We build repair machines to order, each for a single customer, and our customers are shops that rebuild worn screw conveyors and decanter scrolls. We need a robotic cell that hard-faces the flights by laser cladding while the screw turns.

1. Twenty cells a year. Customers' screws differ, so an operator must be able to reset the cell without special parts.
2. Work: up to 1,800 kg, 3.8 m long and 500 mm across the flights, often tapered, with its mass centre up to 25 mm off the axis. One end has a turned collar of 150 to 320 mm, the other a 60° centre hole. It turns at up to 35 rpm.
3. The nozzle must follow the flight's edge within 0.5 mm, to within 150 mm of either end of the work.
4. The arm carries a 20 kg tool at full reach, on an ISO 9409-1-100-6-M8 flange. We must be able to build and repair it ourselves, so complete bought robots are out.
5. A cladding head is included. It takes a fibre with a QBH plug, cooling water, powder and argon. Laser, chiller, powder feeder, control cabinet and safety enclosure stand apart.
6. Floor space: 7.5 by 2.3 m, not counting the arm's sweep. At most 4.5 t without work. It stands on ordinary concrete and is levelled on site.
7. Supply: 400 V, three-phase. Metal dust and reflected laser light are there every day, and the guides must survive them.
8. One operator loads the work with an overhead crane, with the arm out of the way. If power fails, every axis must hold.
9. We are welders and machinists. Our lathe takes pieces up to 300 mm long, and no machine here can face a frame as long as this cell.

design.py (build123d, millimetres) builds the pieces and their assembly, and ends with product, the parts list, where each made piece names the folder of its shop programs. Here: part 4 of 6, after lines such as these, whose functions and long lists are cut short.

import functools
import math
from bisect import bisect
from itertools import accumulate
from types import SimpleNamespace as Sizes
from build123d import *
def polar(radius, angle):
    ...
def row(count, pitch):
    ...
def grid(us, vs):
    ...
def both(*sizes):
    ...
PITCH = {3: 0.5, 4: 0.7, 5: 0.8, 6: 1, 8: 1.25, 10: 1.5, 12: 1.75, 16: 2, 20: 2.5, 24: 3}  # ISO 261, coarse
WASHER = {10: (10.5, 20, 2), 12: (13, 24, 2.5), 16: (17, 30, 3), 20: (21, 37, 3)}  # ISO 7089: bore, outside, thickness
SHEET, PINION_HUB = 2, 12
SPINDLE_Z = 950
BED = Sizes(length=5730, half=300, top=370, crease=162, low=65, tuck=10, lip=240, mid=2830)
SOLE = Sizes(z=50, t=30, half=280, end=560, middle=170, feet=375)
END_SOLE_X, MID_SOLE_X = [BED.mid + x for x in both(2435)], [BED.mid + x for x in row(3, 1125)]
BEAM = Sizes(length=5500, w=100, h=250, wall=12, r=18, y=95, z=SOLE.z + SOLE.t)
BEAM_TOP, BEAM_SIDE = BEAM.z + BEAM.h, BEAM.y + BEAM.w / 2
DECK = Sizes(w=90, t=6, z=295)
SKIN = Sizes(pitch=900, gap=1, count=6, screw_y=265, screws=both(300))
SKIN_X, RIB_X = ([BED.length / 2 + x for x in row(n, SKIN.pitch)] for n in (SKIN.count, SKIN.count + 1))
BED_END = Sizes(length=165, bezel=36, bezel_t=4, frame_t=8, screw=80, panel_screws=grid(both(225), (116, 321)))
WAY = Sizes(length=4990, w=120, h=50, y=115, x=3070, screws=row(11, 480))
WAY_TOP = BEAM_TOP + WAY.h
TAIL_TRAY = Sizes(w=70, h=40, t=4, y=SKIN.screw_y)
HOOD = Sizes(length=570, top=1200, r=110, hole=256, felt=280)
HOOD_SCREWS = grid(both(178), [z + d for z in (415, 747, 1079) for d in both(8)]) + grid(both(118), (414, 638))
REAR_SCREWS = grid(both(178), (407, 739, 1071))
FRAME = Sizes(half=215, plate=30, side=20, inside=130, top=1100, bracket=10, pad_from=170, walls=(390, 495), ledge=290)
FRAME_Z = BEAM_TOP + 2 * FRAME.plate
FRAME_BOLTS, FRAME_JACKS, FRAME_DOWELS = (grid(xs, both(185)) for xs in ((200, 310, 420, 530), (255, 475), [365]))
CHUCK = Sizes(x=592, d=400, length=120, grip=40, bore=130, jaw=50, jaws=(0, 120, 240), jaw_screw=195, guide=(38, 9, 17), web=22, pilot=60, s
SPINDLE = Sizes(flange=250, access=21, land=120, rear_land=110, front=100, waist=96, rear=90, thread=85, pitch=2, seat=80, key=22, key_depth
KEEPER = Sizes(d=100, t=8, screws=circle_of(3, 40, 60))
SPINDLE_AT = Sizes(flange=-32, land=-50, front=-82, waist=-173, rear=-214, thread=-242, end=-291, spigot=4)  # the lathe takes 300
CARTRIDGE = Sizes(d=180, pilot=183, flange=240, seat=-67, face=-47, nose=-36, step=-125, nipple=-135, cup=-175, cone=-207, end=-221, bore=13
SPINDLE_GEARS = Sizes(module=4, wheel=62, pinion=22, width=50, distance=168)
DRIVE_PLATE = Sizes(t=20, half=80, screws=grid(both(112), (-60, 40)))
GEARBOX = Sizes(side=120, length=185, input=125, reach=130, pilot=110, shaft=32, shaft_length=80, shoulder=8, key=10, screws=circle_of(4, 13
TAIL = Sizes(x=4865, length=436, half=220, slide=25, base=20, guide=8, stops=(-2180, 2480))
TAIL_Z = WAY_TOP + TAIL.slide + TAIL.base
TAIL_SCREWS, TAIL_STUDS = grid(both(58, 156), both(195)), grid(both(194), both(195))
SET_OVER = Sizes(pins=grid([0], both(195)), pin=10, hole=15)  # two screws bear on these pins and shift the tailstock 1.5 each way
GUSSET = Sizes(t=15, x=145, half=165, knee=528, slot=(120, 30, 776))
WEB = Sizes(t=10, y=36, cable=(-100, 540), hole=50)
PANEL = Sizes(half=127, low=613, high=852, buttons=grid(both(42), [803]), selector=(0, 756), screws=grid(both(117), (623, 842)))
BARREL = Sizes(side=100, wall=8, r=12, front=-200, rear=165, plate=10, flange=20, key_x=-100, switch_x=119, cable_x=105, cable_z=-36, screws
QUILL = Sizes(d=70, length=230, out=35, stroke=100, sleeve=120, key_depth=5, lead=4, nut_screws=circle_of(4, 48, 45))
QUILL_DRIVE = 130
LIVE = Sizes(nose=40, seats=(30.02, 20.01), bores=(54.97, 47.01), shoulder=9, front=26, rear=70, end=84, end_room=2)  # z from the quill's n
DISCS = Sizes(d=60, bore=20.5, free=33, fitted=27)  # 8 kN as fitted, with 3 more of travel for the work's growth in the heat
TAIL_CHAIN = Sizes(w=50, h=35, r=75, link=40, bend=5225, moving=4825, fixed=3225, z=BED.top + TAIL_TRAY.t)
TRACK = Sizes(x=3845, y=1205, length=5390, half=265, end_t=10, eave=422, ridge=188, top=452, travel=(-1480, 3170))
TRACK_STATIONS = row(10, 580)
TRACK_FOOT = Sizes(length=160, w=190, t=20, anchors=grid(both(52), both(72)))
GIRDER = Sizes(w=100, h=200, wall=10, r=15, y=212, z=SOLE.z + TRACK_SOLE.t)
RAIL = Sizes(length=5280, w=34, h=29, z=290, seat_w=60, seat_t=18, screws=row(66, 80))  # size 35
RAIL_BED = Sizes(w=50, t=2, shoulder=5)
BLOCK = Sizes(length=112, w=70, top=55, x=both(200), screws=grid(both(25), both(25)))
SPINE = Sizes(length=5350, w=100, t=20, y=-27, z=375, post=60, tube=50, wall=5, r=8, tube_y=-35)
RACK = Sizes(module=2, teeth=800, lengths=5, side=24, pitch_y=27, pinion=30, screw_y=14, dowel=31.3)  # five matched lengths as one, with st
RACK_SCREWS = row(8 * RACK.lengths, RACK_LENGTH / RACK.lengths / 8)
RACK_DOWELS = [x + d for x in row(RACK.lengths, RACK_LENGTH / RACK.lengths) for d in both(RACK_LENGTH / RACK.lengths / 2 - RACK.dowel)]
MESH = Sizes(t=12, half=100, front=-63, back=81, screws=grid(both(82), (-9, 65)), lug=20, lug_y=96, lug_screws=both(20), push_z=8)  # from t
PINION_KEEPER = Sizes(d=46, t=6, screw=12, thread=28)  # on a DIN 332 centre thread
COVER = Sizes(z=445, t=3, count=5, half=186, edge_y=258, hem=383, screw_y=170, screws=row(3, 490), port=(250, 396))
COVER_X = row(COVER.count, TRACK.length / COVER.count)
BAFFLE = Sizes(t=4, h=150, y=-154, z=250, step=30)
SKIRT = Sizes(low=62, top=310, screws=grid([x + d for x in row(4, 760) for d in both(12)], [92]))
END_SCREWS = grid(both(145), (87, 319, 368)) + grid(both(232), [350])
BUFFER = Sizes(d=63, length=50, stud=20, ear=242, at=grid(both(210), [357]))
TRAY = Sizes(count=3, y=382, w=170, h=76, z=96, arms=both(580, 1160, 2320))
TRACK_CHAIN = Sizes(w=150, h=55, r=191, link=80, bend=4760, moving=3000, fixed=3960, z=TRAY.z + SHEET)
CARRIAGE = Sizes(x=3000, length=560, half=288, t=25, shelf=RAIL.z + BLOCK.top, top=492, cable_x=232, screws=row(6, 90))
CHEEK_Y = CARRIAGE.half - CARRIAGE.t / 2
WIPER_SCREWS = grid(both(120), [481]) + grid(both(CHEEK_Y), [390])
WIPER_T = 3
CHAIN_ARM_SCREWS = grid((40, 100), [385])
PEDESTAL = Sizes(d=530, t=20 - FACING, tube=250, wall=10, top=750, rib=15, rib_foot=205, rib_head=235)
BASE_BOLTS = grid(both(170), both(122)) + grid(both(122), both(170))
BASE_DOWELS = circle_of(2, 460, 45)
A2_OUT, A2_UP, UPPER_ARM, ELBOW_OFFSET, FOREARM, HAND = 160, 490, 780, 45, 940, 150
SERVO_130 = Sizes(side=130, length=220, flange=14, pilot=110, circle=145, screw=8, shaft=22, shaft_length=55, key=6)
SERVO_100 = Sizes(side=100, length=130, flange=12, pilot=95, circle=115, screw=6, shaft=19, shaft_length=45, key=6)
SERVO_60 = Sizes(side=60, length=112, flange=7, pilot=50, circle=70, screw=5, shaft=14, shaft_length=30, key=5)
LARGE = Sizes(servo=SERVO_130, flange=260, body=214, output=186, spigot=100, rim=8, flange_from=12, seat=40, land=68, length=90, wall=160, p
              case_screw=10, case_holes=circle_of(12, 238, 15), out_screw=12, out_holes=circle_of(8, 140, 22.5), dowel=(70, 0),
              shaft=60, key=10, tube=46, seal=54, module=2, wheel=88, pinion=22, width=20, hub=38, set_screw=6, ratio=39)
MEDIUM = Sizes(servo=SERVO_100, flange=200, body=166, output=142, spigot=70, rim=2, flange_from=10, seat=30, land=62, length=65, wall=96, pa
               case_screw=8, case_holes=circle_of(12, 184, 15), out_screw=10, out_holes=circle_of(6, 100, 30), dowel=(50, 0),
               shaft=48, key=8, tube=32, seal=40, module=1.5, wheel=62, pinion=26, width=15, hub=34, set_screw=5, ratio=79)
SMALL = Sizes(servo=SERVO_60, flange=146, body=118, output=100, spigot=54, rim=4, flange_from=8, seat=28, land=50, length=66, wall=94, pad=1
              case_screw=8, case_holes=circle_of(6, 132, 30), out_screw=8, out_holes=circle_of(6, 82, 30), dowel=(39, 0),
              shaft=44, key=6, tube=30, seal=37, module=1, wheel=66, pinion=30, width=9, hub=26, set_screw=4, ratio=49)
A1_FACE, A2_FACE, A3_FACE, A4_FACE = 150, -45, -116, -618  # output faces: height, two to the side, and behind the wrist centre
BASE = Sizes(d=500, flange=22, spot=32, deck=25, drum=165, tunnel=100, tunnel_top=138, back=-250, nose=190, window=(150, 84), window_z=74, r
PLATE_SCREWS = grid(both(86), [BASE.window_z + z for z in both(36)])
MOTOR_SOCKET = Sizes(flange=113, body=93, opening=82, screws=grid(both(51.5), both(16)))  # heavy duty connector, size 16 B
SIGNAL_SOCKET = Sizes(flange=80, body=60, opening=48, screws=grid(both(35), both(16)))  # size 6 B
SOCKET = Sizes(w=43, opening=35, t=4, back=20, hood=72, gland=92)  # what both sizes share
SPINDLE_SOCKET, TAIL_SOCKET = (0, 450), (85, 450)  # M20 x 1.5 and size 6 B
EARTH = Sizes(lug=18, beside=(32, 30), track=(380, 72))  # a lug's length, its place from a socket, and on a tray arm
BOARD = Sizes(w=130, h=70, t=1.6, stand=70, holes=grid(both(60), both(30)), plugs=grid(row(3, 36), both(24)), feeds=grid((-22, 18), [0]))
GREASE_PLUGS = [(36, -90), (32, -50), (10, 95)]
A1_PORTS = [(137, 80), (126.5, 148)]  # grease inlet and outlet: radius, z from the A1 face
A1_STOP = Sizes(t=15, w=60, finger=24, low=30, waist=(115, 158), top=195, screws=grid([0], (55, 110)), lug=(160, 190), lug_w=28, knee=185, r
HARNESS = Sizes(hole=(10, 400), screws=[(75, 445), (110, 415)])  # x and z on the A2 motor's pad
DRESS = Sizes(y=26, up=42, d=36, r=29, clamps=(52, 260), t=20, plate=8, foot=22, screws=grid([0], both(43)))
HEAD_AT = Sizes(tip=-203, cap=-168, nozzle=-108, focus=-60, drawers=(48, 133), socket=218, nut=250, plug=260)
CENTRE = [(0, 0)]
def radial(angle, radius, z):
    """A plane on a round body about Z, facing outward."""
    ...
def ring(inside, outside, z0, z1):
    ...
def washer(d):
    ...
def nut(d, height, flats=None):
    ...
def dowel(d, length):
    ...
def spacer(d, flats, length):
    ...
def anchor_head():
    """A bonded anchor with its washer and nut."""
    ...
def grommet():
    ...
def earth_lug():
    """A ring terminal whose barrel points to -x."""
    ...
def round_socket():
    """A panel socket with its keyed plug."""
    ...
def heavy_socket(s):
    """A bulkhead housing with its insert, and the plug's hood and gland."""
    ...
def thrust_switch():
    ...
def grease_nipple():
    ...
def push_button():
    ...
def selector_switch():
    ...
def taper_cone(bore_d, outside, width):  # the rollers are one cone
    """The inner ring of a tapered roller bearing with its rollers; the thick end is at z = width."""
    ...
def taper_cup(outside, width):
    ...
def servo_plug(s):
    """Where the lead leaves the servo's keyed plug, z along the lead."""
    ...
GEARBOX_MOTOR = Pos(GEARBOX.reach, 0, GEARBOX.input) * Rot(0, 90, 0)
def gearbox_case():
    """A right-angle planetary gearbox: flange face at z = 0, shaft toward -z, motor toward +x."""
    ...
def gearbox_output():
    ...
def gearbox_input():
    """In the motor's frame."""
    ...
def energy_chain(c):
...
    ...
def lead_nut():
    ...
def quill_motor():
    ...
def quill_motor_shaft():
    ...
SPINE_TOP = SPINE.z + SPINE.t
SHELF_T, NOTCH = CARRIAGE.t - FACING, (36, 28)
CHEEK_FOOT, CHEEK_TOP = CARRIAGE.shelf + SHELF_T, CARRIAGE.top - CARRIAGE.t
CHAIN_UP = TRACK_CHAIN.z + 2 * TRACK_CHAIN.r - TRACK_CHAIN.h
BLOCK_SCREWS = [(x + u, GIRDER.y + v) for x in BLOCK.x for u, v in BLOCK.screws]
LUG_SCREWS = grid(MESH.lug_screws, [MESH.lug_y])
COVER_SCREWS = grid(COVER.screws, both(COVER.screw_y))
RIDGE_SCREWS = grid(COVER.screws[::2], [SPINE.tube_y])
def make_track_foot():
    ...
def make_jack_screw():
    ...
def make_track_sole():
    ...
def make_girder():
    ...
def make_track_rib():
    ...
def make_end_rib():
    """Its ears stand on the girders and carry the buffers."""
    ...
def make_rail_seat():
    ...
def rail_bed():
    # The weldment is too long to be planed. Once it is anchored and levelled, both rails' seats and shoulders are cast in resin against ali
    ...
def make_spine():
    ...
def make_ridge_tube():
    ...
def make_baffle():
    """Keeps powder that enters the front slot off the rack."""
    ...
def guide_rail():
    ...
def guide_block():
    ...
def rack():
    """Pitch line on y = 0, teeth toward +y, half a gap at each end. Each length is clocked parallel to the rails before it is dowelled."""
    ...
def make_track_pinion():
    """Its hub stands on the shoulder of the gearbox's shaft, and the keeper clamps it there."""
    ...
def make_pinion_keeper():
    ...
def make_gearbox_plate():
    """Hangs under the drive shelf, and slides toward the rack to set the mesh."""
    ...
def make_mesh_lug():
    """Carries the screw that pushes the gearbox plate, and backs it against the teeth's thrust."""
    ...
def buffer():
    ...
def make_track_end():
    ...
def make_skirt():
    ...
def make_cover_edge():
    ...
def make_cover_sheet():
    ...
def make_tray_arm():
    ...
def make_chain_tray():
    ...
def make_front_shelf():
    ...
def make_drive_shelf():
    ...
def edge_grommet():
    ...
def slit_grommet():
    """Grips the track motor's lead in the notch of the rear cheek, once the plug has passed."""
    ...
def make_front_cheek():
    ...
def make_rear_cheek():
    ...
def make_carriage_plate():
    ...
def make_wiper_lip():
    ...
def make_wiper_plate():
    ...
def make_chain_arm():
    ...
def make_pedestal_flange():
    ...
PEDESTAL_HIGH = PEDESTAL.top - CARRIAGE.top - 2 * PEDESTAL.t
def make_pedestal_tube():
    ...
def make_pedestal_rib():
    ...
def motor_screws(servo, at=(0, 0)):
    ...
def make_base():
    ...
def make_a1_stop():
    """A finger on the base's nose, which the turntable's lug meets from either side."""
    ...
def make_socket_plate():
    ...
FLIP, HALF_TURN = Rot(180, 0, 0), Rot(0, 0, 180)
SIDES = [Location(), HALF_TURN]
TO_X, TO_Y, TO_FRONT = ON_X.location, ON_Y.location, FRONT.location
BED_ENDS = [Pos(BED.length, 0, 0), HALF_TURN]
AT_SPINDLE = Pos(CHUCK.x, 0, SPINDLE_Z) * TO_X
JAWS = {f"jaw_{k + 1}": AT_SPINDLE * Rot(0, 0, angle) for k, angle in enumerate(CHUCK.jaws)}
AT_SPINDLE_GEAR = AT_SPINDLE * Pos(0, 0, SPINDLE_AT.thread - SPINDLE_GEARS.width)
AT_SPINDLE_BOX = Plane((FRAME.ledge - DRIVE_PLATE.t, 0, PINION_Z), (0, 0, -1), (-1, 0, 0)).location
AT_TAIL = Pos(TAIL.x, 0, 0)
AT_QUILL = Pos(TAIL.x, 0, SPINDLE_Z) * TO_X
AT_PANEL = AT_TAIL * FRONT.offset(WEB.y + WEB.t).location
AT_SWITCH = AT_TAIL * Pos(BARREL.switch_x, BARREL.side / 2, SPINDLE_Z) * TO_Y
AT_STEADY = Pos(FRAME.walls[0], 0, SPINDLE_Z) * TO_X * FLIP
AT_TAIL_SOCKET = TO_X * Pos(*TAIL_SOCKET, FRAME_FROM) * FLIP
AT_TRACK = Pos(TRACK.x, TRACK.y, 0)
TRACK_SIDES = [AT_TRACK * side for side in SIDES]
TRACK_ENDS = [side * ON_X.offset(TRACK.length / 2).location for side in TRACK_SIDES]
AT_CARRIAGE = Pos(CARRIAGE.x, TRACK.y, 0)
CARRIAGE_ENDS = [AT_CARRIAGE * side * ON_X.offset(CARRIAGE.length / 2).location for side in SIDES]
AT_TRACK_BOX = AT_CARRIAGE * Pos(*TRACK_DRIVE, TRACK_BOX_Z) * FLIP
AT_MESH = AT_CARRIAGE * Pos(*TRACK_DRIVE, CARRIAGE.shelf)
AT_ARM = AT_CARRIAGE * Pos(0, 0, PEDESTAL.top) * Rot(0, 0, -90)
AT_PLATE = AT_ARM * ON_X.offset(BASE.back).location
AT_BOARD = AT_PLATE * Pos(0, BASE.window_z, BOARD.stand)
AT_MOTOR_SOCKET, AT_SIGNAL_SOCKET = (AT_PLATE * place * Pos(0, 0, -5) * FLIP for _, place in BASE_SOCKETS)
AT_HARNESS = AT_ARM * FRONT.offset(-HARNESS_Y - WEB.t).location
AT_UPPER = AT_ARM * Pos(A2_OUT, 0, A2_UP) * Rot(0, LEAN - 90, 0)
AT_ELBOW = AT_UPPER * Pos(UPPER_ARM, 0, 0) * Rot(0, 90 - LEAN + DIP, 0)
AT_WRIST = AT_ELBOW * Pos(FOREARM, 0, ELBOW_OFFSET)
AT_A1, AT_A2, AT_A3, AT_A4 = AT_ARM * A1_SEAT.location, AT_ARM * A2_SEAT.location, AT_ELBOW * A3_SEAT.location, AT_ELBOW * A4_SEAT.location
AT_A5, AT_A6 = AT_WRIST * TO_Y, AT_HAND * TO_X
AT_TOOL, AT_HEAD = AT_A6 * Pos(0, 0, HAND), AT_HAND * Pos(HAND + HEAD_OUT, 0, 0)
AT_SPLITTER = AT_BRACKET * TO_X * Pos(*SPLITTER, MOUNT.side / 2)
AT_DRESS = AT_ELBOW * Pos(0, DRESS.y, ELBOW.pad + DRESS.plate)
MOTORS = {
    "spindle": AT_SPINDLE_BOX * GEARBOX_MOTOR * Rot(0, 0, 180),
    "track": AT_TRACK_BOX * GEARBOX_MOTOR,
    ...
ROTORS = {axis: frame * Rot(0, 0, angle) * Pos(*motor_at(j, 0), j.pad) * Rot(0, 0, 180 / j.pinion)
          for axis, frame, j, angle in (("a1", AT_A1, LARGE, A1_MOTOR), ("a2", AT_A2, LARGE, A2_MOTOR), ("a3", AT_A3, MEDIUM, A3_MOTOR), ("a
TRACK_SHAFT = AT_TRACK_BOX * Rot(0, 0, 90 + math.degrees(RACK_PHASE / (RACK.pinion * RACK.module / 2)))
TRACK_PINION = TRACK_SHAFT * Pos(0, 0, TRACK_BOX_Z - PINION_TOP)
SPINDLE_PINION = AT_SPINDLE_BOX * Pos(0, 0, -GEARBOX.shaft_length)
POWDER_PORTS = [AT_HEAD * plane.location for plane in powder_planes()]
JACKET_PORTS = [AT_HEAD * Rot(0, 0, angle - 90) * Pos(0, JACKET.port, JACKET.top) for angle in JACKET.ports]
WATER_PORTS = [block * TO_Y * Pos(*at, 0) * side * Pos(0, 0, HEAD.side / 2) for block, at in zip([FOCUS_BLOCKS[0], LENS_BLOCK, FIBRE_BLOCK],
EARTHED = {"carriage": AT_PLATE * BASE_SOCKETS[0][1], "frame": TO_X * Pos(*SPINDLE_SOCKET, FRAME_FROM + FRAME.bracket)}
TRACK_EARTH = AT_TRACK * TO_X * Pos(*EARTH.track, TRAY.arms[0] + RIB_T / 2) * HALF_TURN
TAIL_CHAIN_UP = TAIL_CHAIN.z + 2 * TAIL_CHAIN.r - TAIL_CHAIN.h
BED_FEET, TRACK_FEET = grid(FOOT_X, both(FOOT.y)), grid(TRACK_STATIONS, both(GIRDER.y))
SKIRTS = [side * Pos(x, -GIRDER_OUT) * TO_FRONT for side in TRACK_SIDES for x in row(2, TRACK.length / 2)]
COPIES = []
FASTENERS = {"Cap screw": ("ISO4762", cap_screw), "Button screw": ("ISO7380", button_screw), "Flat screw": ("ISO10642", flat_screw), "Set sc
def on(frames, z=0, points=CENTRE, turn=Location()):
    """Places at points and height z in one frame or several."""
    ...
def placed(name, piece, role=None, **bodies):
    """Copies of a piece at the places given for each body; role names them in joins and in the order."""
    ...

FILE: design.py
@functools.cache
def fastener(name):
    kind, size = name.split(" M")
    return FASTENERS[kind][1](*map(int, size.split("x")))


def screws(name, role, **bodies):
    return placed(name, fastener(name), role, **bodies)


def grub(frame, z, reach):
    """The place of a set screw on +y of a hub, whose outer end is reach from the axis."""
    return frame * Pos(0, reach, z) * TO_Y


def pinion_at(axis, j):
    return ROTORS[axis] * Pos(0, 0, -j.servo.shaft_length)


def pinion_grub(axis, j, length):
    return grub(pinion_at(axis, j), j.width + 2 + PINION_HUB / 2, j.servo.shaft / 2 + length)


def found(role):
    """The copies of a role; "role @ body" keeps to one body, and "role # n" to the nth."""
    role, _, index = role.partition(" # ")
    role, _, body = role.partition(" @ ")
    copies = [c for c in COPIES if c.role == role and body in ("", c.body)]
    assert copies, role
    return [copies[int(n) - 1] for n in index.split()] if index else copies


def names(*roles):
    return [c.name for role in roles for c in found(role)]


def point(frame, x=0, y=0, z=0):
    return [round(v, 4) for v in (frame * Pos(x, y, z)).position]


def way(frame, x=0, y=0, z=1):
    return [round(v, 6) for v in ((frame * Pos(x, y, z)).position - frame.position).normalized()]


def joined(kind, first, *others):
    """A join between each copy of first and the copies of the others that it touches."""
    boxes = {c.name: c.shape.bounding_box(optimal=False) for role in (first, *others) for c in found(role)}
    touch = lambda a, b: all(lo <= hi + 0.3 for p, q in ((a, b), (b, a)) for lo, hi in zip(boxes[p].min, boxes[q].max))
    return [[a.name, b.name, kind] for a in found(first) for role in others for b in found(role) if a.body == b.body and touch(a.name, b.name)]


def put(direction, *roles, travel=1500):
    """One step for each role, all from one direction."""
    return [{"put": names(role), "from": direction, "travel": travel} for role in roles]


def together(direction, *roles, travel=1500):
    """The parts of one bought unit in one step."""
    return [{"put": names(*roles), "from": direction, "travel": travel}]


def driven(*roles, sign=1):
    """Screws and the like come in along their own axes."""
    steps = {}
    for role in roles:
        for c in found(role):
            steps.setdefault((role, *way(c.place)), {"put": [], "from": way(c.place, z=sign), "travel": round(c.length + 12)})["put"].append(c.name)
    return list(steps.values())


def sidled(axis, lift, *roles):
    """Screws round an axis that are brought in from the side, and then along their own axes."""
    outward = lambda c: [round(300 * v) for v in way(axis, *point(axis.inverse() * c.place)[:2], 0)]
    return [{"put": [c.name], "path": [[lift * v for v in way(c.place)], outward(c)]} for role in roles for c in found(role)]


def group(name, direction, *steps, travel=1500):
    """Steps that are built aside and then put in as one; direction may be a path of several moves."""
    move = {"path": direction} if isinstance(direction[0], list) else {"from": direction, "travel": travel}
    return [{"group": name, "steps": sum(steps, [])}, {"put": ["@" + name], **move}]


def servo_parts(size, body, axis, nth=1):
    return [*(f"Servo {size} {part} @ {body} # {nth}" for part in ("stator", "brake", "encoder")), f"Servo {size} rotor @ {axis}_rotor"]


def joint_steps(size, axis, frame, housing, output, nth=1):
    """Tube, reducer with centre gear, and motor with pinion go into a housing."""
    out, back, mine = way(frame, z=-1), way(frame), f" @ {housing} # {nth}"
    reducer = together(out, f"{size} reducer case{mine}", f"{size} reducer output @ {output}", f"{size} reducer input @ {axis}_input")
    return [*put(out, f"{size} tube{mine}"),
            *group(f"{axis} reducer", out, reducer, put(back, f"{size} O-ring{mine}", f"{size} gear @ {axis}_input", f"{size} lip seal @ {axis}_input")),
            *driven(f"{axis} case screws"), *motor_steps(size, axis, frame, housing, nth)]


def motor_steps(size, axis, frame, housing, nth=1):
    servo = servo_parts({"Large": 130, "Medium": 100, "Small": 60}[size], housing, axis, nth)
    return [*group(f"{axis} motor", way(frame), together(way(frame), *servo), put(way(frame, z=-1), f"{size} pinion @ {axis}_rotor"), driven(f"set screws @ {axis}_rotor")), *driven(f"{axis} motor screws")]


def geared_servo(axis, body):
    return [*together(UP, f"{axis.title()} gearbox", f"{axis.title()} gearbox output", f"{axis.title()} gearbox input"), *together(way(MOTORS[axis]), *servo_parts(130, body, axis)), *driven(f"{axis} motor screws")]


def belt_motor(axis, nth):
    out = way(AT_A5)
    return [*group(f"{axis} motor", out, together(out, *servo_parts(60, "forearm", axis, nth)), put(out, f"Motor plate # {nth}"), driven(f"{axis} motor screws"),
                   put(out, f"Motor pulley # {nth}"), driven(f"set screws @ {axis}_rotor"))]


def hinge(name, on_body, moves, frame, limits=None, z=0):
    return {"name": name, "type": "hinge", "on": on_body, "moves": moves, "at": point(frame, z=z), "axis": way(frame), **({"range": list(limits)} if limits else {})}


def threads(d, z0, z1, at=CENTRE, frame=Location(), male=False, pitch=None):
    return [{"male": male, "d": d, "pitch": pitch or PITCH[d], "from": point(frame, u, v, z0), "to": point(frame, u, v, z1)} for u, v in at]


def unit(bought, finish, parts, material="steel"):
    """The pieces of a bought unit: name -> grams, or (grams, threads)."""
    return {name: {"bought": bought, "finish": finish, "material": material, **dict(zip(("grams", "threads"), data if isinstance(data, tuple) else (data,)))} for name, data in parts.items()}


def servo_unit(size, rating, grams):
    shares = {"stator": 0.55, "rotor": 0.25, "brake": 0.14, "encoder": 0.06}
    return unit(f"AC servo motor, {size} flange, 400 V {rating}, with 24 V brake and 23-bit batteryless multi-turn absolute encoder", BLACK, {f"Servo {size} {part}": round(grams * share) for part, share in shares.items()})


def reducer_unit(size, j, torque, grams):
    case = threads(j.case_screw, j.seat, j.flange_from, j.case_holes) if j is SMALL else []
    output = [] if j is SMALL else threads(j.out_screw, 0, 2 * j.out_screw, j.out_holes)
    return unit(f"hollow cycloidal reducer {j.flange} mm, {j.ratio}:1, {torque} N m, with main bearings and output seal", "steel",
                {f"{size} reducer case": (0.35 * grams, case), f"{size} reducer output": (0.6 * grams, output), f"{size} reducer input": 0.05 * grams})


def gearbox_unit(name, ratio):
    holes = threads(8, 0, 18, GEARBOX.screws) + threads(8, 0, -20, motor_screws(SERVO_130), GEARBOX_MOTOR)
    centre = threads(PINION_KEEPER.screw, -GEARBOX.shaft_length, PINION_KEEPER.thread - GEARBOX.shaft_length)
    return unit(f"right-angle planetary gearbox, size 120, {ratio}:1", "steel", {f"{name} gearbox": (9500, holes), f"{name} gearbox output": (3000, centre), f"{name} gearbox input": 900})


def made(material, finish, *pieces):
    return {name: {"folder": name.lower().replace(" ", "_"), "material": material, "finish": finish} for name in pieces}


def via(body, frame, *stations, off=(0, 0)):
    """Points of a cable: each station is (place, direction) in the frame; off sets a strand beside the middle of its bundle."""
    frames = [frame * Plane(place, z_dir=direction).location for place, direction in stations]
    return [[body, point(f, *off), way(f)] for f in frames]


def plugged(body, frame, z=0):
    """A cable's last point, on a plug or fitting whose z points out."""
    return [[body, point(frame, z=z), way(frame, z=-1)]]


def leaving(body, frame, z=0):
    return [[body, point(frame, z=z), way(frame)]]


def cable(d, finish, *stretches):
    return {"d": d, "finish": finish, "through": sum(stretches, [])}


def arm_lead(k):
    """The hybrid lead (power, brake, encoder) of axis k + 1, from the motor socket, under the board and through the hollow joints below it."""
    wide, narrow = polar(11, 60 * k), polar(6.2, 90 * k + 45)
    plug = lambda body, servo: plugged(body, MOTORS[f"a{k + 1}"] * servo_plug(servo))
    u = row(6, 12)[k]
    run = leaving("carriage", AT_MOTOR_SOCKET * FLIP * Pos(u, -5), SOCKET.back) + via("carriage", AT_MOTOR_SOCKET * FLIP, ((u, -46, BOARD.stand), UP))
    run += via("carriage", AT_A1, ((0, 0, -15), UP), off=wide) + via("turntable", AT_A1, ((0, 0, LARGE.pad), UP), off=wide)
    run += via("turntable", AT_HARNESS, ((*HARNESS.hole, WEB.t), DOWN), ((*HARNESS.hole, 0), DOWN), off=wide)
    if k == 0:
        return run + via("turntable", AT_ARM, ((-50, 205, 470), (-1, 0, 1.2))) + plug("turntable", SERVO_130)
    if k == 1:
        return run + via("turntable", AT_ARM, ((55, 270, 420), (0.2, 1, 0))) + plug("turntable", SERVO_130)
    run += via("turntable", AT_ARM, ((80, 205, 425), (1, 0, 0.5)), off=wide) + via("turntable", AT_A2, ((0, 0, LARGE.pad + 5), DOWN), off=wide)
    run += via("upper_arm", AT_UPPER, ((0, -75, 0), (0, -1, 0)), ((90, -168, 0), (1, -0.5, 0)), ((300, -226, 0), (1, -0.1, 0)), ((560, -226, 0), (1, 0.1, 0)), ((725, -176, 0), (1, 0.2, 0)), off=wide)
    run += via("upper_arm", AT_A3, ((0, 0, -8), UP), off=narrow) + via("elbow", AT_A3, ((0, 0, MEDIUM.pad), UP), off=narrow)
    if k == 2:
        return run + via("elbow", AT_ELBOW, ((8, 112, 0), (0, 1, 0))) + plug("elbow", SERVO_100)
    if k == 3:
        return run + via("elbow", AT_ELBOW, ((40, 112, 30), (1, 0, 0.2))) + plug("elbow", SERVO_60)
    side = 4.2 if k == 4 else -4.2
    run += via("elbow", AT_ELBOW, ((42, 32, 26 + side), (1, 0, 0.3)), ((90, 10, 36 + side), (1, -0.3, 0.2)), ((205, 0, ELBOW_OFFSET + side), (1, 0, 0)))
    run += via("forearm", AT_WRIST, ((A4_FACE + 30, 0, side), (1, 0, 0)), ((-350, -10, 2 * side), (1, -0.2, 0)))
    if k == 4:
        run += via("forearm", AT_WRIST, ((-265, -36, 14), (1, -0.1, 0)), ((-200, -40, 10), (1, 0, -0.3)))
    return run + plug("forearm", SERVO_60)


def signal_tail(k):
    """The brake and encoder cores of a lead, from the end of its sheath over the board's edge to their plug."""
    u, v = BOARD.plugs[k]
    return cable(4, "black rubber", leaving("carriage", AT_MOTOR_SOCKET * FLIP * Pos(row(6, 12)[k], 2), SOCKET.back),
                 via("carriage", AT_BOARD, ((u + v / 6, BOARD.h / 2 + 7, 0), UP), ((u + v / 12, BOARD.h / 2 - 3, 30), NEAR)), plugged("carriage", AT_BOARD * Pos(u, v), BOARD.t))


def hose(k, *end):
    """A hose from the conduit's mouth, in a slack arch to the head."""
    off = polar(8, 72 * k)
    return cable(5, "#d8d8d8 plastic", via("elbow", AT_DRESS, ((DRESS.clamps[1] + 70, 0, DRESS.up), (1, 0, 0)), off=off),
                 via("elbow", AT_ELBOW, ((548 + 24 * k, 18, 262 + 6 * k), (0.7, 0, 0.7)), off=off), via("flange", AT_HEAD, ((-105, 10, 470 - 12 * k), (1, 0, 0)), off=off), *end)


def water_link(start, end):
    """A hose from one block's water way to the next."""
    middle = (Vector(point(WATER_PORTS[start], z=38)) + Vector(point(WATER_PORTS[end], z=38))) / 2
    return cable(5, "#d8d8d8 plastic", leaving("flange", WATER_PORTS[start], 13), via("flange", ORIGIN, (middle, UP)), plugged("flange", WATER_PORTS[end], 13))


def jacket_link():
    """From the nozzle's jacket to the cooler."""
    return cable(5, "#d8d8d8 plastic", leaving("flange", JACKET_PORTS[1], 13), via("flange", JACKET_PORTS[1], ((0, 16, 29), (0, 1, 0.5))),
                 via("flange", AT_HEAD, ((-34, -76, -58), (0.3, -0.3, 1))), plugged("flange", WATER_PORTS[1], 13))


def earth_wire(body, frame, z):
    """From the back of the socket at the frame's origin to the lug beside it."""
    u, v = EARTH.beside
    return cable(3, "#8fb82e plastic", leaving(body, frame * Pos(-3, 7), z), via(body, frame, ((-10, v - 8, z + 14), (0, 1, 0)), ((u - EARTH.lug, v, 2.5), RIGHT)))


def powder_tube(k):
    """From the underside of the splitter to a port of the nozzle."""
    ways = [[((0, 80, -104), RIGHT), ((66, 32, -126), NEAR)], [((-24, 76, -120), RIGHT)], [((-70, 30, -122), NEAR)], [((-76, 10, -100), NEAR), ((-32, -66, -126), RIGHT)]]
    return cable(3, "clear", leaving("flange", AT_SPLITTER * Rot(0, 0, 12 * k - 18) * Pos(0, 0, 10) * Rot(0, -90, 0), 25), via("flange", AT_HEAD, *ways[k]), plugged("flange", POWDER_PORTS[k], 13))


UP, DOWN, LEFT, RIGHT, NEAR, FAR = [0, 0, 1], [0, 0, -1], [-1, 0, 0], [1, 0, 0], [0, -1, 0], [0, 1, 0]
WHITE, GREY, ORANGE, BLACK = "#ececee paint", "#68686a paint", "#bf3703 paint", "#2c2c2e paint"
STEEL, ALUMINIUM = "mild steel S235", "aluminium 6061-T6"
ORIGIN = Location()

if __name__ == "__main__":
    large_servos = dict(frame=MOTORS["spindle"], carriage=MOTORS["track"], turntable=[MOTORS["a1"], MOTORS["a2"]])
    small_servos = dict(elbow=MOTORS["a4"], forearm=[MOTORS["a5"], MOTORS["a6"]])
    bed_faces = on(BED_ENDS, turn=TO_X)
    bezels = bed_faces + on(bed_faces, -BED_END.bezel_t, turn=Rot(0, 180, 0))
    arm_earth, frame_earths = on(EARTHED["carriage"], 0, [EARTH.beside]), [*on(EARTHED["frame"], 0, [EARTH.beside]), TRACK_EARTH]
    drawers = [AT_HEAD * Pos(0, 0, z) for z in HEAD_AT.drawers]
    assembly = Compound(children=[
        *placed("End sole", make_end_sole(), frame=on(ORIGIN, SOLE.z, grid(END_SOLE_X, [0]))),  # End sole
        *placed("Middle sole", make_middle_sole(), frame=on(ORIGIN, SOLE.z, grid(MID_SOLE_X, [0]))),  # Middle sole
        *placed("Foot", make_foot(), frame=on(ORIGIN, 0, BED_FEET)),  # Foot
        *screws("Stud M24x90", "bed studs", frame=on(ORIGIN, 92, BED_FEET)),  # Stud M24x90
        *placed("Thin nut M24", nut(24, 12), frame=on(ORIGIN, SOLE.z, BED_FEET, FLIP)),  # Thin nut M24
        *placed("Bed beam", make_bed_beam(), frame=on(ORIGIN, BEAM.z + BEAM.h / 2, grid([BED.mid], both(BEAM.y)))),  # Bed beam
        *placed("Bed spacer", make_bed_spacer(), frame=on(ORIGIN, 0, grid(RIB_X, [0]), TO_X)),  # Bed spacer
        *placed("Bed rib", make_bed_rib(), frame=[Pos(x, 0) * side * TO_X for side in SIDES for x in RIB_X]),  # Bed rib
        *placed("Deck strip", make_deck_strip(), frame=on(ORIGIN, DECK.z, grid([BED.length / 2], row(3, 2 * BEAM.y)))),  # Deck strip
        *placed("Skin rail", make_skin_rail(), frame=on(ORIGIN, BED.top - SHEET, grid([BED.length / 2], both(SKIN.screw_y)))),  # Skin rail
        *placed("End frame", make_end_frame(), frame=bed_faces),  # End frame
        *placed("Way", make_way(), frame=on(ORIGIN, BEAM_TOP, grid([WAY.x], both(WAY.y)))),  # Way
        *screws("Flat screw M12x65", "way screws", frame=on(Pos(WAY.x, 0), WAY_TOP, grid(WAY.screws, both(WAY.y)))),  # Flat screw M12x65
        *screws("Cap screw M12x20", "way stops", frame=on(Pos(WAY.x, 0), WAY_TOP, grid(TAIL.stops, both(WAY.y)))),  # Cap screw M12x20
        *placed("Bed skin", make_bed_skin(), frame=[Pos(x, 0) * side for side in SIDES for x in SKIN_X]),  # Bed skin
        *placed("End hood", make_end_hood(), frame=BED_ENDS),  # End hood
        *placed("Side bezel", make_side_bezel(), frame=bezels),  # Side bezel
        *placed("Lower bezel", make_lower_bezel(), frame=bezels),  # Lower bezel
        *placed("Top bezel", make_top_bezel(), frame=bed_faces),  # Top bezel
        *placed("Bottom bezel", make_bottom_bezel(), frame=bed_faces),  # Bottom bezel
        *placed("End panel", make_end_panel(), frame=bed_faces),  # End panel
        *screws("Button screw M5x10", "end panel screws", frame=on(bed_faces, SHEET - BED_END.bezel_t, BED_END.panel_screws)),  # Button screw M5x10
        *screws("Button screw M5x10", "skin screws", frame=on(ORIGIN, BED.top, grid(TRAY_SCREW_X, [-SKIN.screw_y]) + grid([SKIN_SCREW_X[0], *BED_END_X], both(SKIN.screw_y)))),  # Button screw M5x10
        *placed("Tail tray", make_tail_tray(), frame=Pos(WAY.x, TAIL_TRAY.y, BED.top)),  # Tail tray
        *screws("Flat screw M5x16", "tray screws", frame=on(ORIGIN, TAIL_CHAIN.z, grid(TRAY_SCREW_X, [TAIL_TRAY.y]))),  # Flat screw M5x16
        *placed("Tail chain", energy_chain(TAIL_CHAIN), frame=Pos(TAIL_CHAIN.bend, TAIL_TRAY.y, TAIL_CHAIN.z)),  # Tail chain
        *screws("Cap screw M5x20", "tail chain screws", frame=on(Pos(0, TAIL_TRAY.y), TAIL_CHAIN.z + 5, chain_screws(TAIL_CHAIN, TAIL_CHAIN.fixed))),  # Cap screw M5x20
        *screws("Cap screw M5x12", "tail chain screws", tailstock=on(Pos(0, TAIL_TRAY.y), TAIL_CHAIN_UP + 5, chain_screws(TAIL_CHAIN, TAIL_CHAIN.moving))),  # Cap screw M5x12

        *placed("Headstock pad", make_headstock_pad(), frame=on(ORIGIN, BEAM_TOP)),  # Headstock pad
        *placed("Headstock base", make_headstock_base(), frame=on(ORIGIN, FRAME_Z)),  # Headstock base
        *placed("Dowel 12x50", dowel(12, 50), frame=on(ORIGIN, FRAME_Z - 55, FRAME_DOWELS)),  # Dowel 12x50
        *screws("Set screw M16x40", "headstock jacks", frame=on(ORIGIN, FRAME_Z - FRAME.plate + 40, FRAME_JACKS)),  # Set screw M16x40
        *placed("Washer M20", washer(20), frame=on(ORIGIN, FRAME_Z, FRAME_BOLTS)),  # Washer M20
        *screws("Cap screw M20x55", "headstock bolts", frame=on(ORIGIN, FRAME_Z + WASHER[20][2], FRAME_BOLTS)),  # Cap screw M20x55
        *placed("Headstock side", make_headstock_side(), frame=on(ORIGIN, 0, grid([0], both(FRAME.inside + FRAME.side / 2)), TO_FRONT)),  # Headstock side
        *placed("Bearing wall", make_bearing_wall(), frame=on(ORIGIN, SPINDLE_Z, grid(FRAME.walls, [0]), TO_X)),  # Bearing wall
        *placed("Panel bracket", make_panel_bracket(), frame=on(ORIGIN, 0, grid((FRAME_FROM, FRAME_TO - FRAME.bracket), [0]), TO_X)),  # Panel bracket
        *placed("Drive ledge", make_drive_ledge(), frame=on(ORIGIN, PINION_Z, grid([FRAME.ledge], both(DRIVE_PLATE.screws[-1][0])), TO_X)),  # Drive ledge
        *placed("Spindle housing", make_spindle_housing(), frame=AT_SPINDLE),  # Spindle housing
        *screws("Cap screw M12x40", "housing screws", frame=on(AT_SPINDLE, CARTRIDGE.face, CARTRIDGE.screws)),  # Cap screw M12x40
        *placed("Steady ring", make_steady_ring(), frame=AT_STEADY),  # Steady ring
        *placed("Washer M12", washer(12), "steady washers", frame=on(AT_STEADY, CARTRIDGE.steady, CARTRIDGE.screws)),  # Washer M12
        *screws("Cap screw M12x40", "steady screws", frame=on(AT_STEADY, CARTRIDGE.steady + WASHER[12][2], CARTRIDGE.screws)),  # Cap screw M12x40
        *placed("Grease nipple", grease_nipple(), frame=AT_SPINDLE * NIPPLE.location),  # Grease nipple
        *placed("Felt ring", ring(SPINDLE.flange - 0.4, HOOD.felt + 3, SPINDLE_AT.flange + 1, FRAME_TO - CHUCK.x), frame=AT_SPINDLE),  # Felt ring
        *placed("Spindle", make_spindle(), spindle=AT_SPINDLE),  # Spindle
        *placed("Spindle seal", ring(SPINDLE.land, 150, 0, 12), frame=on(AT_SPINDLE, CARTRIDGE.nose - 13)),  # Spindle seal
        *placed("Front cone", taper_cone(SPINDLE.front, 150, 32), spindle=on(AT_SPINDLE, SPINDLE_AT.front)),  # Front cone
        *placed("Front cup", taper_cup(150, 32), frame=on(AT_SPINDLE, SPINDLE_AT.front)),  # Front cup
        *placed("Rear cone", taper_cone(SPINDLE.rear, 140, 32), spindle=on(AT_SPINDLE, CARTRIDGE.cup, turn=FLIP)),  # Rear cone
        *placed("Rear cup", taper_cup(140, 32), frame=on(AT_SPINDLE, CARTRIDGE.cup, turn=FLIP)),  # Rear cup
        *placed("Seal ring", make_seal_ring(), spindle=AT_SPINDLE),  # Seal ring
        *placed("Rear seal", ring(SPINDLE.rear_land, 140, 0, 12), frame=on(AT_SPINDLE, CARTRIDGE.end + 1)),  # Rear seal
        *placed("Locknut", locknut(), spindle=on(AT_SPINDLE, CARTRIDGE.end, turn=FLIP)),  # Locknut
        *placed("Spindle key", spindle_key(), spindle=AT_SPINDLE),  # Spindle key
        *placed("Spindle gear", make_spindle_gear(), spindle=AT_SPINDLE_GEAR),  # Spindle gear
        *placed("Gear keeper", make_gear_keeper(), spindle=AT_SPINDLE_GEAR),  # Gear keeper
        *screws("Cap screw M8x25", "keeper screws", spindle=on(AT_SPINDLE_GEAR, -KEEPER.t, KEEPER.screws, FLIP)),  # Cap screw M8x25
        *placed("Drive plate", make_drive_plate(), frame=Pos(FRAME.ledge - DRIVE_PLATE.t, 0, PINION_Z) * TO_X),  # Drive plate
        *screws("Cap screw M12x40", "drive plate screws", frame=on(Pos(FRAME.ledge - DRIVE_PLATE.t, 0, PINION_Z) * TO_X, 0, DRIVE_PLATE.screws, FLIP)),  # Cap screw M12x40
        *placed("Spindle gearbox", gearbox_case(), frame=AT_SPINDLE_BOX),  # Spindle gearbox
        *placed("Spindle gearbox output", gearbox_output(), spindle_pinion=AT_SPINDLE_BOX),  # Spindle gearbox output
        *placed("Spindle gearbox input", gearbox_input(), spindle_rotor=MOTORS["spindle"]),  # Spindle gearbox input
        *screws("Cap screw M8x35", "spindle gearbox screws", frame=on(AT_SPINDLE_BOX, -DRIVE_PLATE.t, GEARBOX.screws, FLIP)),  # Cap screw M8x35
        *placed("Spindle pinion", make_spindle_pinion(), spindle_pinion=SPINDLE_PINION),  # Spindle pinion
        *placed("Chuck", chuck_body(), spindle=AT_SPINDLE),  # Chuck
        *placed("Chuck scroll", chuck_scroll(), scroll=AT_SPINDLE),  # Chuck scroll
        *placed("Chuck jaw", chuck_jaw(), **JAWS),  # Chuck jaw
        *screws("Cap screw M16x45", "jaw screws", **{jaw: frame * Pos(CHUCK.jaw_screw, 0, JAW_SCREW_Z) for jaw, frame in JAWS.items()}),  # Cap screw M16x45
        *screws("Cap screw M12x40", "chuck screws", spindle=on(AT_SPINDLE, CHUCK.web, CHUCK.screws)),  # Cap screw M12x40
        *placed("Auger core", auger_core(), work=Pos(0, 0, SPINDLE_Z) * TO_X),  # Auger core
        *placed("Auger flight", auger_flight(), work=Pos(0, 0, SPINDLE_Z) * TO_X),  # Auger flight
        *placed("Headstock hood", make_headstock_hood(), frame=ORIGIN),  # Headstock hood
        *placed("Front panel", make_front_panel(), frame=on(TO_X, FRAME_TO)),  # Front panel
        *placed("Rear panel", make_rear_panel(), frame=TO_X),  # Rear panel
        *screws("Button screw M5x10", "front panel screws", frame=on(TO_X, HOOD.length, HOOD_SCREWS)),  # Button screw M5x10
        *screws("Button screw M5x10", "rear panel screws", frame=on(TO_X, 0, REAR_SCREWS, FLIP)),  # Button screw M5x10

        *placed("Tail slide", make_tail_slide(), tailstock=on(AT_TAIL, WAY_TOP)),  # Tail slide
        *placed("Outer guide", make_outer_guide(), tailstock=[AT_TAIL * Pos(0, 0, WAY_TOP) * side for side in SIDES]),  # Outer guide
        *placed("Centre guide", make_centre_guide(), tailstock=on(AT_TAIL, WAY_TOP)),  # Centre guide
        *placed("Way clamp", make_way_clamp(), tailstock=[AT_TAIL * Pos(x, y, BEAM_TOP) * SIDES[y < 0] * TO_X for x, y in TAIL_STUDS]),  # Way clamp
        *screws("Stud M16x165", "clamp studs", tailstock=on(AT_TAIL, BEAM_TOP + 140, TAIL_STUDS)),  # Stud M16x165
        *placed("Washer M16", washer(16), "clamp washers", tailstock=on(AT_TAIL, TAIL_Z, TAIL_STUDS)),  # Washer M16
        *placed("Nut M16", nut(16, 14.8), "clamp nuts", tailstock=on(AT_TAIL, TAIL_Z + 3, TAIL_STUDS)),  # Nut M16
        *placed("Tail base", make_tail_base(), tailstock=on(AT_TAIL, TAIL_Z)),  # Tail base
        *placed("Washer M12", washer(12), "tail base washers", tailstock=on(AT_TAIL, TAIL_Z, TAIL_SCREWS)),  # Washer M12
        *screws("Cap screw M12x40", "tail base screws", tailstock=on(AT_TAIL, TAIL_Z + WASHER[12][2], TAIL_SCREWS)),  # Cap screw M12x40

        *placed("Dowel 10x40", dowel(SET_OVER.pin, 40), "set-over pins", tailstock=on(AT_TAIL, WAY_TOP + 2, SET_OVER.pins)),  # Dowel 10x40
        *screws("Set screw M8x20", "set-over screws", tailstock=[grub(AT_TAIL * side, TAIL_Z - TAIL.base / 2, TAIL.half) for side in SIDES]),  # Set screw M8x20
        *placed("Tail gusset", make_tail_gusset(), tailstock=on([AT_TAIL * side * TO_X for side in SIDES], GUSSET.x)),  # Tail gusset
        *placed("Front web", make_front_web(), tailstock=on(AT_PANEL, -WEB.t)),  # Front web
        *placed("Rear web", make_rear_web(), tailstock=on(AT_TAIL * TO_FRONT, -WEB.y - WEB.t)),  # Rear web
        *placed("Grommet", grommet(), tailstock=on(AT_TAIL * TO_FRONT, -WEB.y - WEB.t, [WEB.cable])),  # Grommet
        *placed("Tail chain arm", make_tail_chain_arm(), tailstock=on(AT_TAIL, TAIL_CHAIN_UP)),  # Tail chain arm
        *placed("Button panel", make_button_panel(), tailstock=AT_PANEL),  # Button panel
        *screws("Button screw M5x10", "button panel screws", tailstock=on(AT_PANEL, SHEET, PANEL.screws)),  # Button screw M5x10
        *placed("Green button", push_button(), tailstock=on(AT_PANEL, SHEET, PANEL.buttons[:1])),  # Green button
        *placed("Red button", push_button(), tailstock=on(AT_PANEL, SHEET, PANEL.buttons[1:])),  # Red button
        *placed("Selector", selector_switch(), tailstock=on(AT_PANEL, SHEET, [PANEL.selector])),  # Selector
        *placed("Button nut", nut(22, 6, 27), tailstock=on(AT_PANEL, 0, [*PANEL.buttons, PANEL.selector], FLIP)),  # Button nut
        *placed("Quill barrel", make_quill_barrel(), tailstock=on(AT_TAIL, SPINDLE_Z)),  # Quill barrel
        *placed("Barrel front", make_barrel_front(), tailstock=on(AT_QUILL, BARREL.front)),  # Barrel front
        *placed("Barrel rear", make_barrel_rear(), tailstock=on(AT_QUILL, BARREL.rear)),  # Barrel rear
        *placed("Motor flange", make_motor_flange(), tailstock=on(AT_QUILL, BARREL.rear + BARREL.plate)),  # Motor flange
        *placed("Quill sleeve", make_quill_sleeve(), tailstock=on(AT_QUILL, BARREL.front)),  # Quill sleeve
        *placed("Quill", make_quill(), quill=on(AT_QUILL, QUILL_NOSE)),  # Quill
        *screws("Set screw M10x20", "quill key", tailstock=grub(Pos(TAIL.x + BARREL.key_x, 0), SPINDLE_Z, BARREL.side / 2 + 0.5)),  # Set screw M10x20
        *placed("Live centre", make_live_centre(), centre=on(AT_QUILL, QUILL_NOSE)),  # Live centre
        *placed("Centre seal", ring(LIVE.nose, 55, 0, 7), quill=on(AT_QUILL, QUILL_NOSE + 1)),  # Centre seal
        *placed("Centre cone", taper_cone(30, 55, 17), centre=on(AT_QUILL, QUILL_NOSE + LIVE.front, turn=FLIP)),  # Centre cone
        *placed("Centre cup", taper_cup(55, 17), quill=on(AT_QUILL, QUILL_NOSE + LIVE.front, turn=FLIP)),  # Centre cup
        *placed("Centre roller inner", ring(20, 28.6, 0, 14), centre=on(AT_QUILL, QUILL_NOSE + LIVE.rear)),  # Centre roller inner
        *placed("Centre roller outer", ring(28.7, 47, 0, 14), quill=on(AT_QUILL, QUILL_NOSE + LIVE.rear)),  # Centre roller outer
        *placed("Lead nut", lead_nut(), quill=on(AT_QUILL, QUILL_END)),  # Lead nut
        *screws("Cap screw M5x20", "lead nut screws", quill=on(AT_QUILL, QUILL_END + 12, QUILL.nut_screws)),  # Cap screw M5x20
        *placed("Lead screw", lead_screw(), quill_screw=AT_QUILL),  # Lead screw
        *placed("Lead screw key", lead_screw_key(), quill_screw=AT_QUILL),  # Lead screw key
        *placed("Thrust bearing", ring(20, 35, 0, 10), tailstock=on(AT_QUILL, THRUST_Z)),  # Thrust bearing
        *placed("Disc spring stack", ring(DISCS.bore, DISCS.d, 0, DISCS.fitted), tailstock=on(AT_QUILL, BARREL.rear - DISCS.fitted)),  # Disc spring stack
        *placed("Thin nut M16", nut(16, 8), quill_screw=on(AT_QUILL, SCREW_NUT_Z)),  # Thin nut M16
        *placed("Thrust switch", thrust_switch(), tailstock=AT_SWITCH),  # Thrust switch
        *placed("Quill motor", quill_motor(), tailstock=on(AT_QUILL, QUILL_MOTOR_Z)),  # Quill motor
        *placed("Quill motor shaft", quill_motor_shaft(), quill_screw=on(AT_QUILL, QUILL_MOTOR_Z)),  # Quill motor shaft
        *screws("Cap screw M6x130", "quill motor screws", tailstock=on(AT_QUILL, QUILL_MOTOR_Z + QUILL_DRIVE - 9, BARREL.screws)),  # Cap screw M6x130

        *placed("Track sole", make_track_sole(), frame=on(AT_TRACK, SOLE.z, grid(TRACK_STATIONS, [0]))),  # Track sole
        *placed("Track foot", make_track_foot(), frame=on(AT_TRACK, 0, TRACK_FEET)),  # Track foot
        *placed("Jack screw", make_jack_screw(), frame=on(AT_TRACK, 0, TRACK_FEET)),  # Jack screw
        *placed("Thin nut M20", nut(20, 10), frame=on(AT_TRACK, SOLE.z, TRACK_FEET, FLIP)),  # Thin nut M20
        *placed("Anchor", anchor_head(), frame=on(on(AT_TRACK, TRACK_FOOT.t, TRACK_FEET), 0, TRACK_FOOT.anchors)),  # Anchor
        *placed("Girder", make_girder(), frame=on(TRACK_SIDES, GIRDER.z + GIRDER.h / 2, [(0, GIRDER.y)])),  # Girder
        *placed("Track rib", make_track_rib(), frame=on(AT_TRACK, 0, grid(TRACK_STATIONS, [0]), TO_X)),  # Track rib
        *placed("End rib", make_end_rib(), frame=TRACK_ENDS),  # End rib
        *placed("Rail seat", make_rail_seat(), frame=on(TRACK_SIDES, RAIL.z - RAIL_BED.t, [(0, GIRDER.y)])),  # Rail seat
        *placed("Rail bed", rail_bed(), frame=on(TRACK_SIDES, RAIL.z, [(0, GIRDER.y)])),  # Rail bed
        *placed("Spine", make_spine(), frame=on(AT_TRACK, SPINE.z, [(0, SPINE.y)])),  # Spine
        *placed("Ridge tube", make_ridge_tube(), frame=on(AT_TRACK, SPINE_TOP + SPINE.tube / 2, [(0, SPINE.tube_y)])),  # Ridge tube
        *placed("Baffle", make_baffle(), frame=on(AT_TRACK, BAFFLE.z, [(0, BAFFLE.y)])),  # Baffle
        *placed("Tray arm", make_tray_arm(), frame=on(AT_TRACK, 0, grid(TRAY.arms, [0]), TO_X)),  # Tray arm
        *placed("Chain tray", make_chain_tray(), frame=on(AT_TRACK, TRAY.z, grid(row(TRAY.count, TRACK.length / TRAY.count), [TRAY.y]))),  # Chain tray
        *placed("Guide rail", guide_rail(), frame=on(TRACK_SIDES, RAIL.z, [(0, GIRDER.y)])),  # Guide rail
        *screws("Cap screw M8x35", "right rail screws", frame=on(AT_TRACK, RAIL.z + RAIL.h - 12, grid([x for x in RAIL.screws if x > 0], both(GIRDER.y)))),  # Cap screw M8x35
        *screws("Cap screw M8x35", "left rail screws", frame=on(AT_TRACK, RAIL.z + RAIL.h - 12, grid([x for x in RAIL.screws if x < 0], both(GIRDER.y)))),  # Cap screw M8x35
        *placed("Rack", rack(), frame=on(AT_TRACK, SPINE_TOP, [(0, RACK.pitch_y)])),  # Rack
        *screws("Cap screw M6x30", "rack screws", frame=on(AT_TRACK, SPINE_TOP + RACK.side - 7, grid(RACK_SCREWS, [RACK.screw_y]))),  # Cap screw M6x30
        *placed("Dowel 8x40", dowel(8, 40), "rack dowels", frame=on(AT_TRACK, SPINE_TOP + RACK.side - 40, grid(RACK_DOWELS, [RACK.screw_y]))),  # Dowel 8x40
        *placed("Skirt", make_skirt(), frame=SKIRTS),  # Skirt
        *screws("Button screw M5x10", "skirt screws", frame=on(SKIRTS, SHEET, SKIRT.screws)),  # Button screw M5x10
        *placed("Cover edge", make_cover_edge(), frame=TRACK_SIDES),  # Cover edge
        *placed("Cover sheet", make_cover_sheet(), frame=on(AT_TRACK, COVER.z, grid(COVER_X, [0]))),  # Cover sheet
        *screws("Button screw M5x10", "cover screws", frame=on(on(AT_TRACK, COVER.z + COVER.t, grid(COVER_X, [0])), 0, COVER_SCREWS)),  # Button screw M5x10
        *screws("Button screw M5x10", "ridge screws", frame=on(on(AT_TRACK, COVER.z + COVER.t, grid(COVER_X, [0])), 0, RIDGE_SCREWS)),  # Button screw M5x10
        *placed("Track end", make_track_end(), frame=TRACK_ENDS),  # Track end
        *screws("Flat screw M8x25", "track end screws", frame=on(TRACK_ENDS, TRACK.end_t, END_SCREWS)),  # Flat screw M8x25
        *screws("Button screw M6x20", "track end screws", frame=on(TRACK_ENDS, TRACK.end_t, grid(both(COVER.port[0]), [COVER.port[1]]))),  # Button screw M6x20
        *placed("Buffer", buffer(), frame=on(TRACK_ENDS, (SPINE.length - TRACK.length) / 2, BUFFER.at, FLIP)),  # Buffer
        *placed("Track chain", energy_chain(TRACK_CHAIN), frame=Pos(TRACK_CHAIN.bend, TRACK.y + TRAY.y, TRACK_CHAIN.z)),  # Track chain
        *screws("Cap screw M5x12", "track chain screws", frame=on(Pos(0, TRACK.y + TRAY.y), TRACK_CHAIN.z + 5, chain_screws(TRACK_CHAIN, TRACK_CHAIN.fixed))),  # Cap screw M5x12
        *screws("Cap screw M5x12", "track chain screws", carriage=on(Pos(0, TRACK.y + TRAY.y), CHAIN_UP + 5, chain_screws(TRACK_CHAIN, TRACK_CHAIN.moving))),  # Cap screw M5x12
        *placed("Nut M5", nut(5, 4.7), "track chain nuts", frame=on(Pos(0, TRACK.y + TRAY.y), TRAY.z, chain_screws(TRACK_CHAIN, TRACK_CHAIN.fixed), FLIP)),  # Nut M5

        *placed("Guide block", guide_block(), carriage=on([AT_CARRIAGE * side for side in SIDES], RAIL.z, grid(BLOCK.x, [GIRDER.y]))),  # Guide block
        *placed("Front shelf", make_front_shelf(), carriage=on(AT_CARRIAGE, CARRIAGE.shelf, turn=HALF_TURN)),  # Front shelf
        *placed("Drive shelf", make_drive_shelf(), carriage=on(AT_CARRIAGE, CARRIAGE.shelf)),  # Drive shelf
        *screws("Flat screw M8x35", "block screws", carriage=on([AT_CARRIAGE * side for side in SIDES], CHEEK_FOOT, BLOCK_SCREWS)),  # Flat screw M8x35
        *placed("Front cheek", make_front_cheek(), carriage=on(AT_CARRIAGE, 0, [(0, -CHEEK_Y)])),  # Front cheek
        *placed("Rear cheek", make_rear_cheek(), carriage=on(AT_CARRIAGE, 0, [(0, CHEEK_Y)])),  # Rear cheek
        *placed("Edge grommet", edge_grommet(), carriage=on(AT_CARRIAGE, CARRIAGE.shelf)),  # Edge grommet
        *placed("Slit grommet", slit_grommet(), carriage=on(AT_CARRIAGE, 0, [(0, CHEEK_Y)])),  # Slit grommet
        *placed("Track gearbox", gearbox_case(), carriage=AT_TRACK_BOX),  # Track gearbox
        *placed("Track gearbox output", gearbox_output(), track_pinion=TRACK_SHAFT),  # Track gearbox output
        *placed("Track gearbox input", gearbox_input(), track_rotor=MOTORS["track"]),  # Track gearbox input
        *placed("Gearbox plate", make_gearbox_plate(), carriage=on(AT_MESH, -MESH.t)),  # Gearbox plate
        *screws("Flat screw M8x25", "track gearbox screws", carriage=on(AT_MESH, 0, GEARBOX.screws)),  # Flat screw M8x25
        *placed("Washer M10", washer(10), carriage=on(AT_MESH, SHELF_T, MESH.screws)),  # Washer M10
        *screws("Cap screw M10x40", "gearbox plate screws", carriage=on(AT_MESH, SHELF_T + WASHER[10][2], MESH.screws)),  # Cap screw M10x40
        *placed("Mesh lug", make_mesh_lug(), carriage=AT_MESH),  # Mesh lug
        *screws("Flat screw M8x40", "mesh lug screws", carriage=on(AT_MESH, SHELF_T, LUG_SCREWS)),  # Flat screw M8x40
        *screws("Set screw M8x30", "mesh screw", carriage=grub(AT_MESH, -MESH.push_z, MESH.back + 30)),  # Set screw M8x30
        *placed("Track pinion", make_track_pinion(), track_pinion=TRACK_PINION),  # Track pinion
        *placed("Pinion keeper", make_pinion_keeper(), track_pinion=TRACK_PINION * FLIP),  # Pinion keeper
        *screws("Cap screw M12x35", "pinion keeper screw", track_pinion=on(TRACK_PINION * FLIP, PINION_KEEPER.t)),  # Cap screw M12x35
        *screws("Set screw M6x10", "set screws", spindle_pinion=grub(SPINDLE_PINION, SPINDLE_GEARS.width + PINION_HUB / 2, 26)),  # Set screw M6x10
        *placed("Carriage plate", make_carriage_plate(), carriage=AT_CARRIAGE),  # Carriage plate
        *screws("Flat screw M8x40", "carriage screws", carriage=on(AT_CARRIAGE, CARRIAGE.top, grid(CARRIAGE.screws, both(CHEEK_Y)))),  # Flat screw M8x40
        *placed("Wiper lip", make_wiper_lip(), carriage=CARRIAGE_ENDS),  # Wiper lip
        *placed("Wiper plate", make_wiper_plate(), carriage=on(CARRIAGE_ENDS, WIPER_T)),  # Wiper plate
        *screws("Button screw M5x16", "wiper screws", carriage=on(CARRIAGE_ENDS, 2 * WIPER_T, WIPER_SCREWS)),  # Button screw M5x16
        *placed("Chain arm", make_chain_arm(), carriage=AT_CARRIAGE),  # Chain arm
        *screws("Cap screw M8x20", "chain arm screws", carriage=on(AT_CARRIAGE * TO_FRONT, -CARRIAGE.half - 6, CHAIN_ARM_SCREWS, FLIP)),  # Cap screw M8x20
        *placed("Pedestal flange", make_pedestal_flange(), carriage=on(AT_CARRIAGE, CARRIAGE.top + PEDESTAL.t, turn=FLIP) + on(AT_ARM, -PEDESTAL.t)),  # Pedestal flange
        *placed("Pedestal tube", make_pedestal_tube(), carriage=on(AT_CARRIAGE, CARRIAGE.top + PEDESTAL.t)),  # Pedestal tube
        *placed("Pedestal rib", make_pedestal_rib(), carriage=[AT_CARRIAGE * Pos(0, 0, CARRIAGE.top + PEDESTAL.t) * Rot(0, 0, 90 * k) * TO_FRONT for k in range(4)]),  # Pedestal rib
        *placed("Washer M16", washer(16), "pedestal washers", carriage=on(AT_CARRIAGE, CARRIAGE.top + PEDESTAL.t, BASE_BOLTS)),  # Washer M16
        *screws("Cap screw M16x45", "pedestal bolts", carriage=on(AT_CARRIAGE, CARRIAGE.top + PEDESTAL.t + 3, BASE_BOLTS)),  # Cap screw M16x45
        *placed("Dowel 10x40", dowel(10, 40), "pedestal dowels", carriage=on(AT_ARM, -PEDESTAL.t - PEDESTAL_HIGH - 40, BASE_DOWELS)),  # Dowel 10x40
        *placed("Dowel 10x40", dowel(10, 40), "base dowels", carriage=on(AT_ARM, -PEDESTAL.t, BASE_DOWELS)),  # Dowel 10x40

        *placed("Base", make_base(), carriage=AT_ARM),  # Base
        *placed("Washer M16", washer(16), "base washers", carriage=on(AT_ARM, BASE.flange - 2, BASE_BOLTS)),  # Washer M16
        *screws("Cap screw M16x60", "base bolts", carriage=on(AT_ARM, BASE.flange + 1, BASE_BOLTS)),  # Cap screw M16x60
        *placed("Nut M16", nut(16, 14.8), "base nuts", carriage=on(AT_ARM, -PEDESTAL.t, BASE_BOLTS, FLIP)),  # Nut M16
        *placed("A1 stop", make_a1_stop(), carriage=on(AT_ARM * TO_X, BASE.nose)),  # A1 stop
        *screws("Cap screw M16x35", "a1 stop screws", carriage=on(AT_ARM * TO_X, BASE.nose + A1_STOP.t, A1_STOP.screws)),  # Cap screw M16x35
        *screws("Cap screw M12x12", "plugs", turntable=on(AT_A2, LARGE.pad, GREASE_PLUGS)),  # Cap screw M12x12
        *screws("Set screw M12x12", "plugs", turntable=[AT_A1 * radial(-90, r - 1, z).location for r, z in A1_PORTS]),  # Set screw M12x12
        *placed("Socket plate", make_socket_plate(), carriage=AT_PLATE),  # Socket plate
        *screws("Cap screw M5x12", "socket plate screws", carriage=on(AT_PLATE, -5, PLATE_SCREWS, FLIP)),  # Cap screw M5x12
        *placed("Round socket", round_socket(), frame=on(TO_X, FRAME_FROM, [SPINDLE_SOCKET], FLIP)),  # Round socket
        *placed("Motor socket", heavy_socket(MOTOR_SOCKET), carriage=AT_MOTOR_SOCKET),  # Motor socket
        *placed("Signal socket", heavy_socket(SIGNAL_SOCKET), carriage=AT_SIGNAL_SOCKET, frame=AT_TAIL_SOCKET),  # Signal socket
        *screws("Cap screw M4x8", "socket screws", carriage=on(AT_MOTOR_SOCKET, SOCKET.t, MOTOR_SOCKET.screws) + on(AT_SIGNAL_SOCKET, SOCKET.t, SIGNAL_SOCKET.screws)),  # Cap screw M4x8
        *screws("Cap screw M4x8", "socket screws", frame=on(AT_TAIL_SOCKET, SOCKET.t, SIGNAL_SOCKET.screws)),  # Cap screw M4x8
        *placed("Earth lug", earth_lug(), carriage=arm_earth, frame=frame_earths),  # Earth lug
        *screws("Button screw M5x6", "earth screws", carriage=on(arm_earth, 1), frame=on(frame_earths, 1)),  # Button screw M5x6
        *placed("Board spacer", spacer(3, 5.5, BOARD.stand), carriage=on(AT_BOARD, -BOARD.stand, BOARD.holes)),  # Board spacer
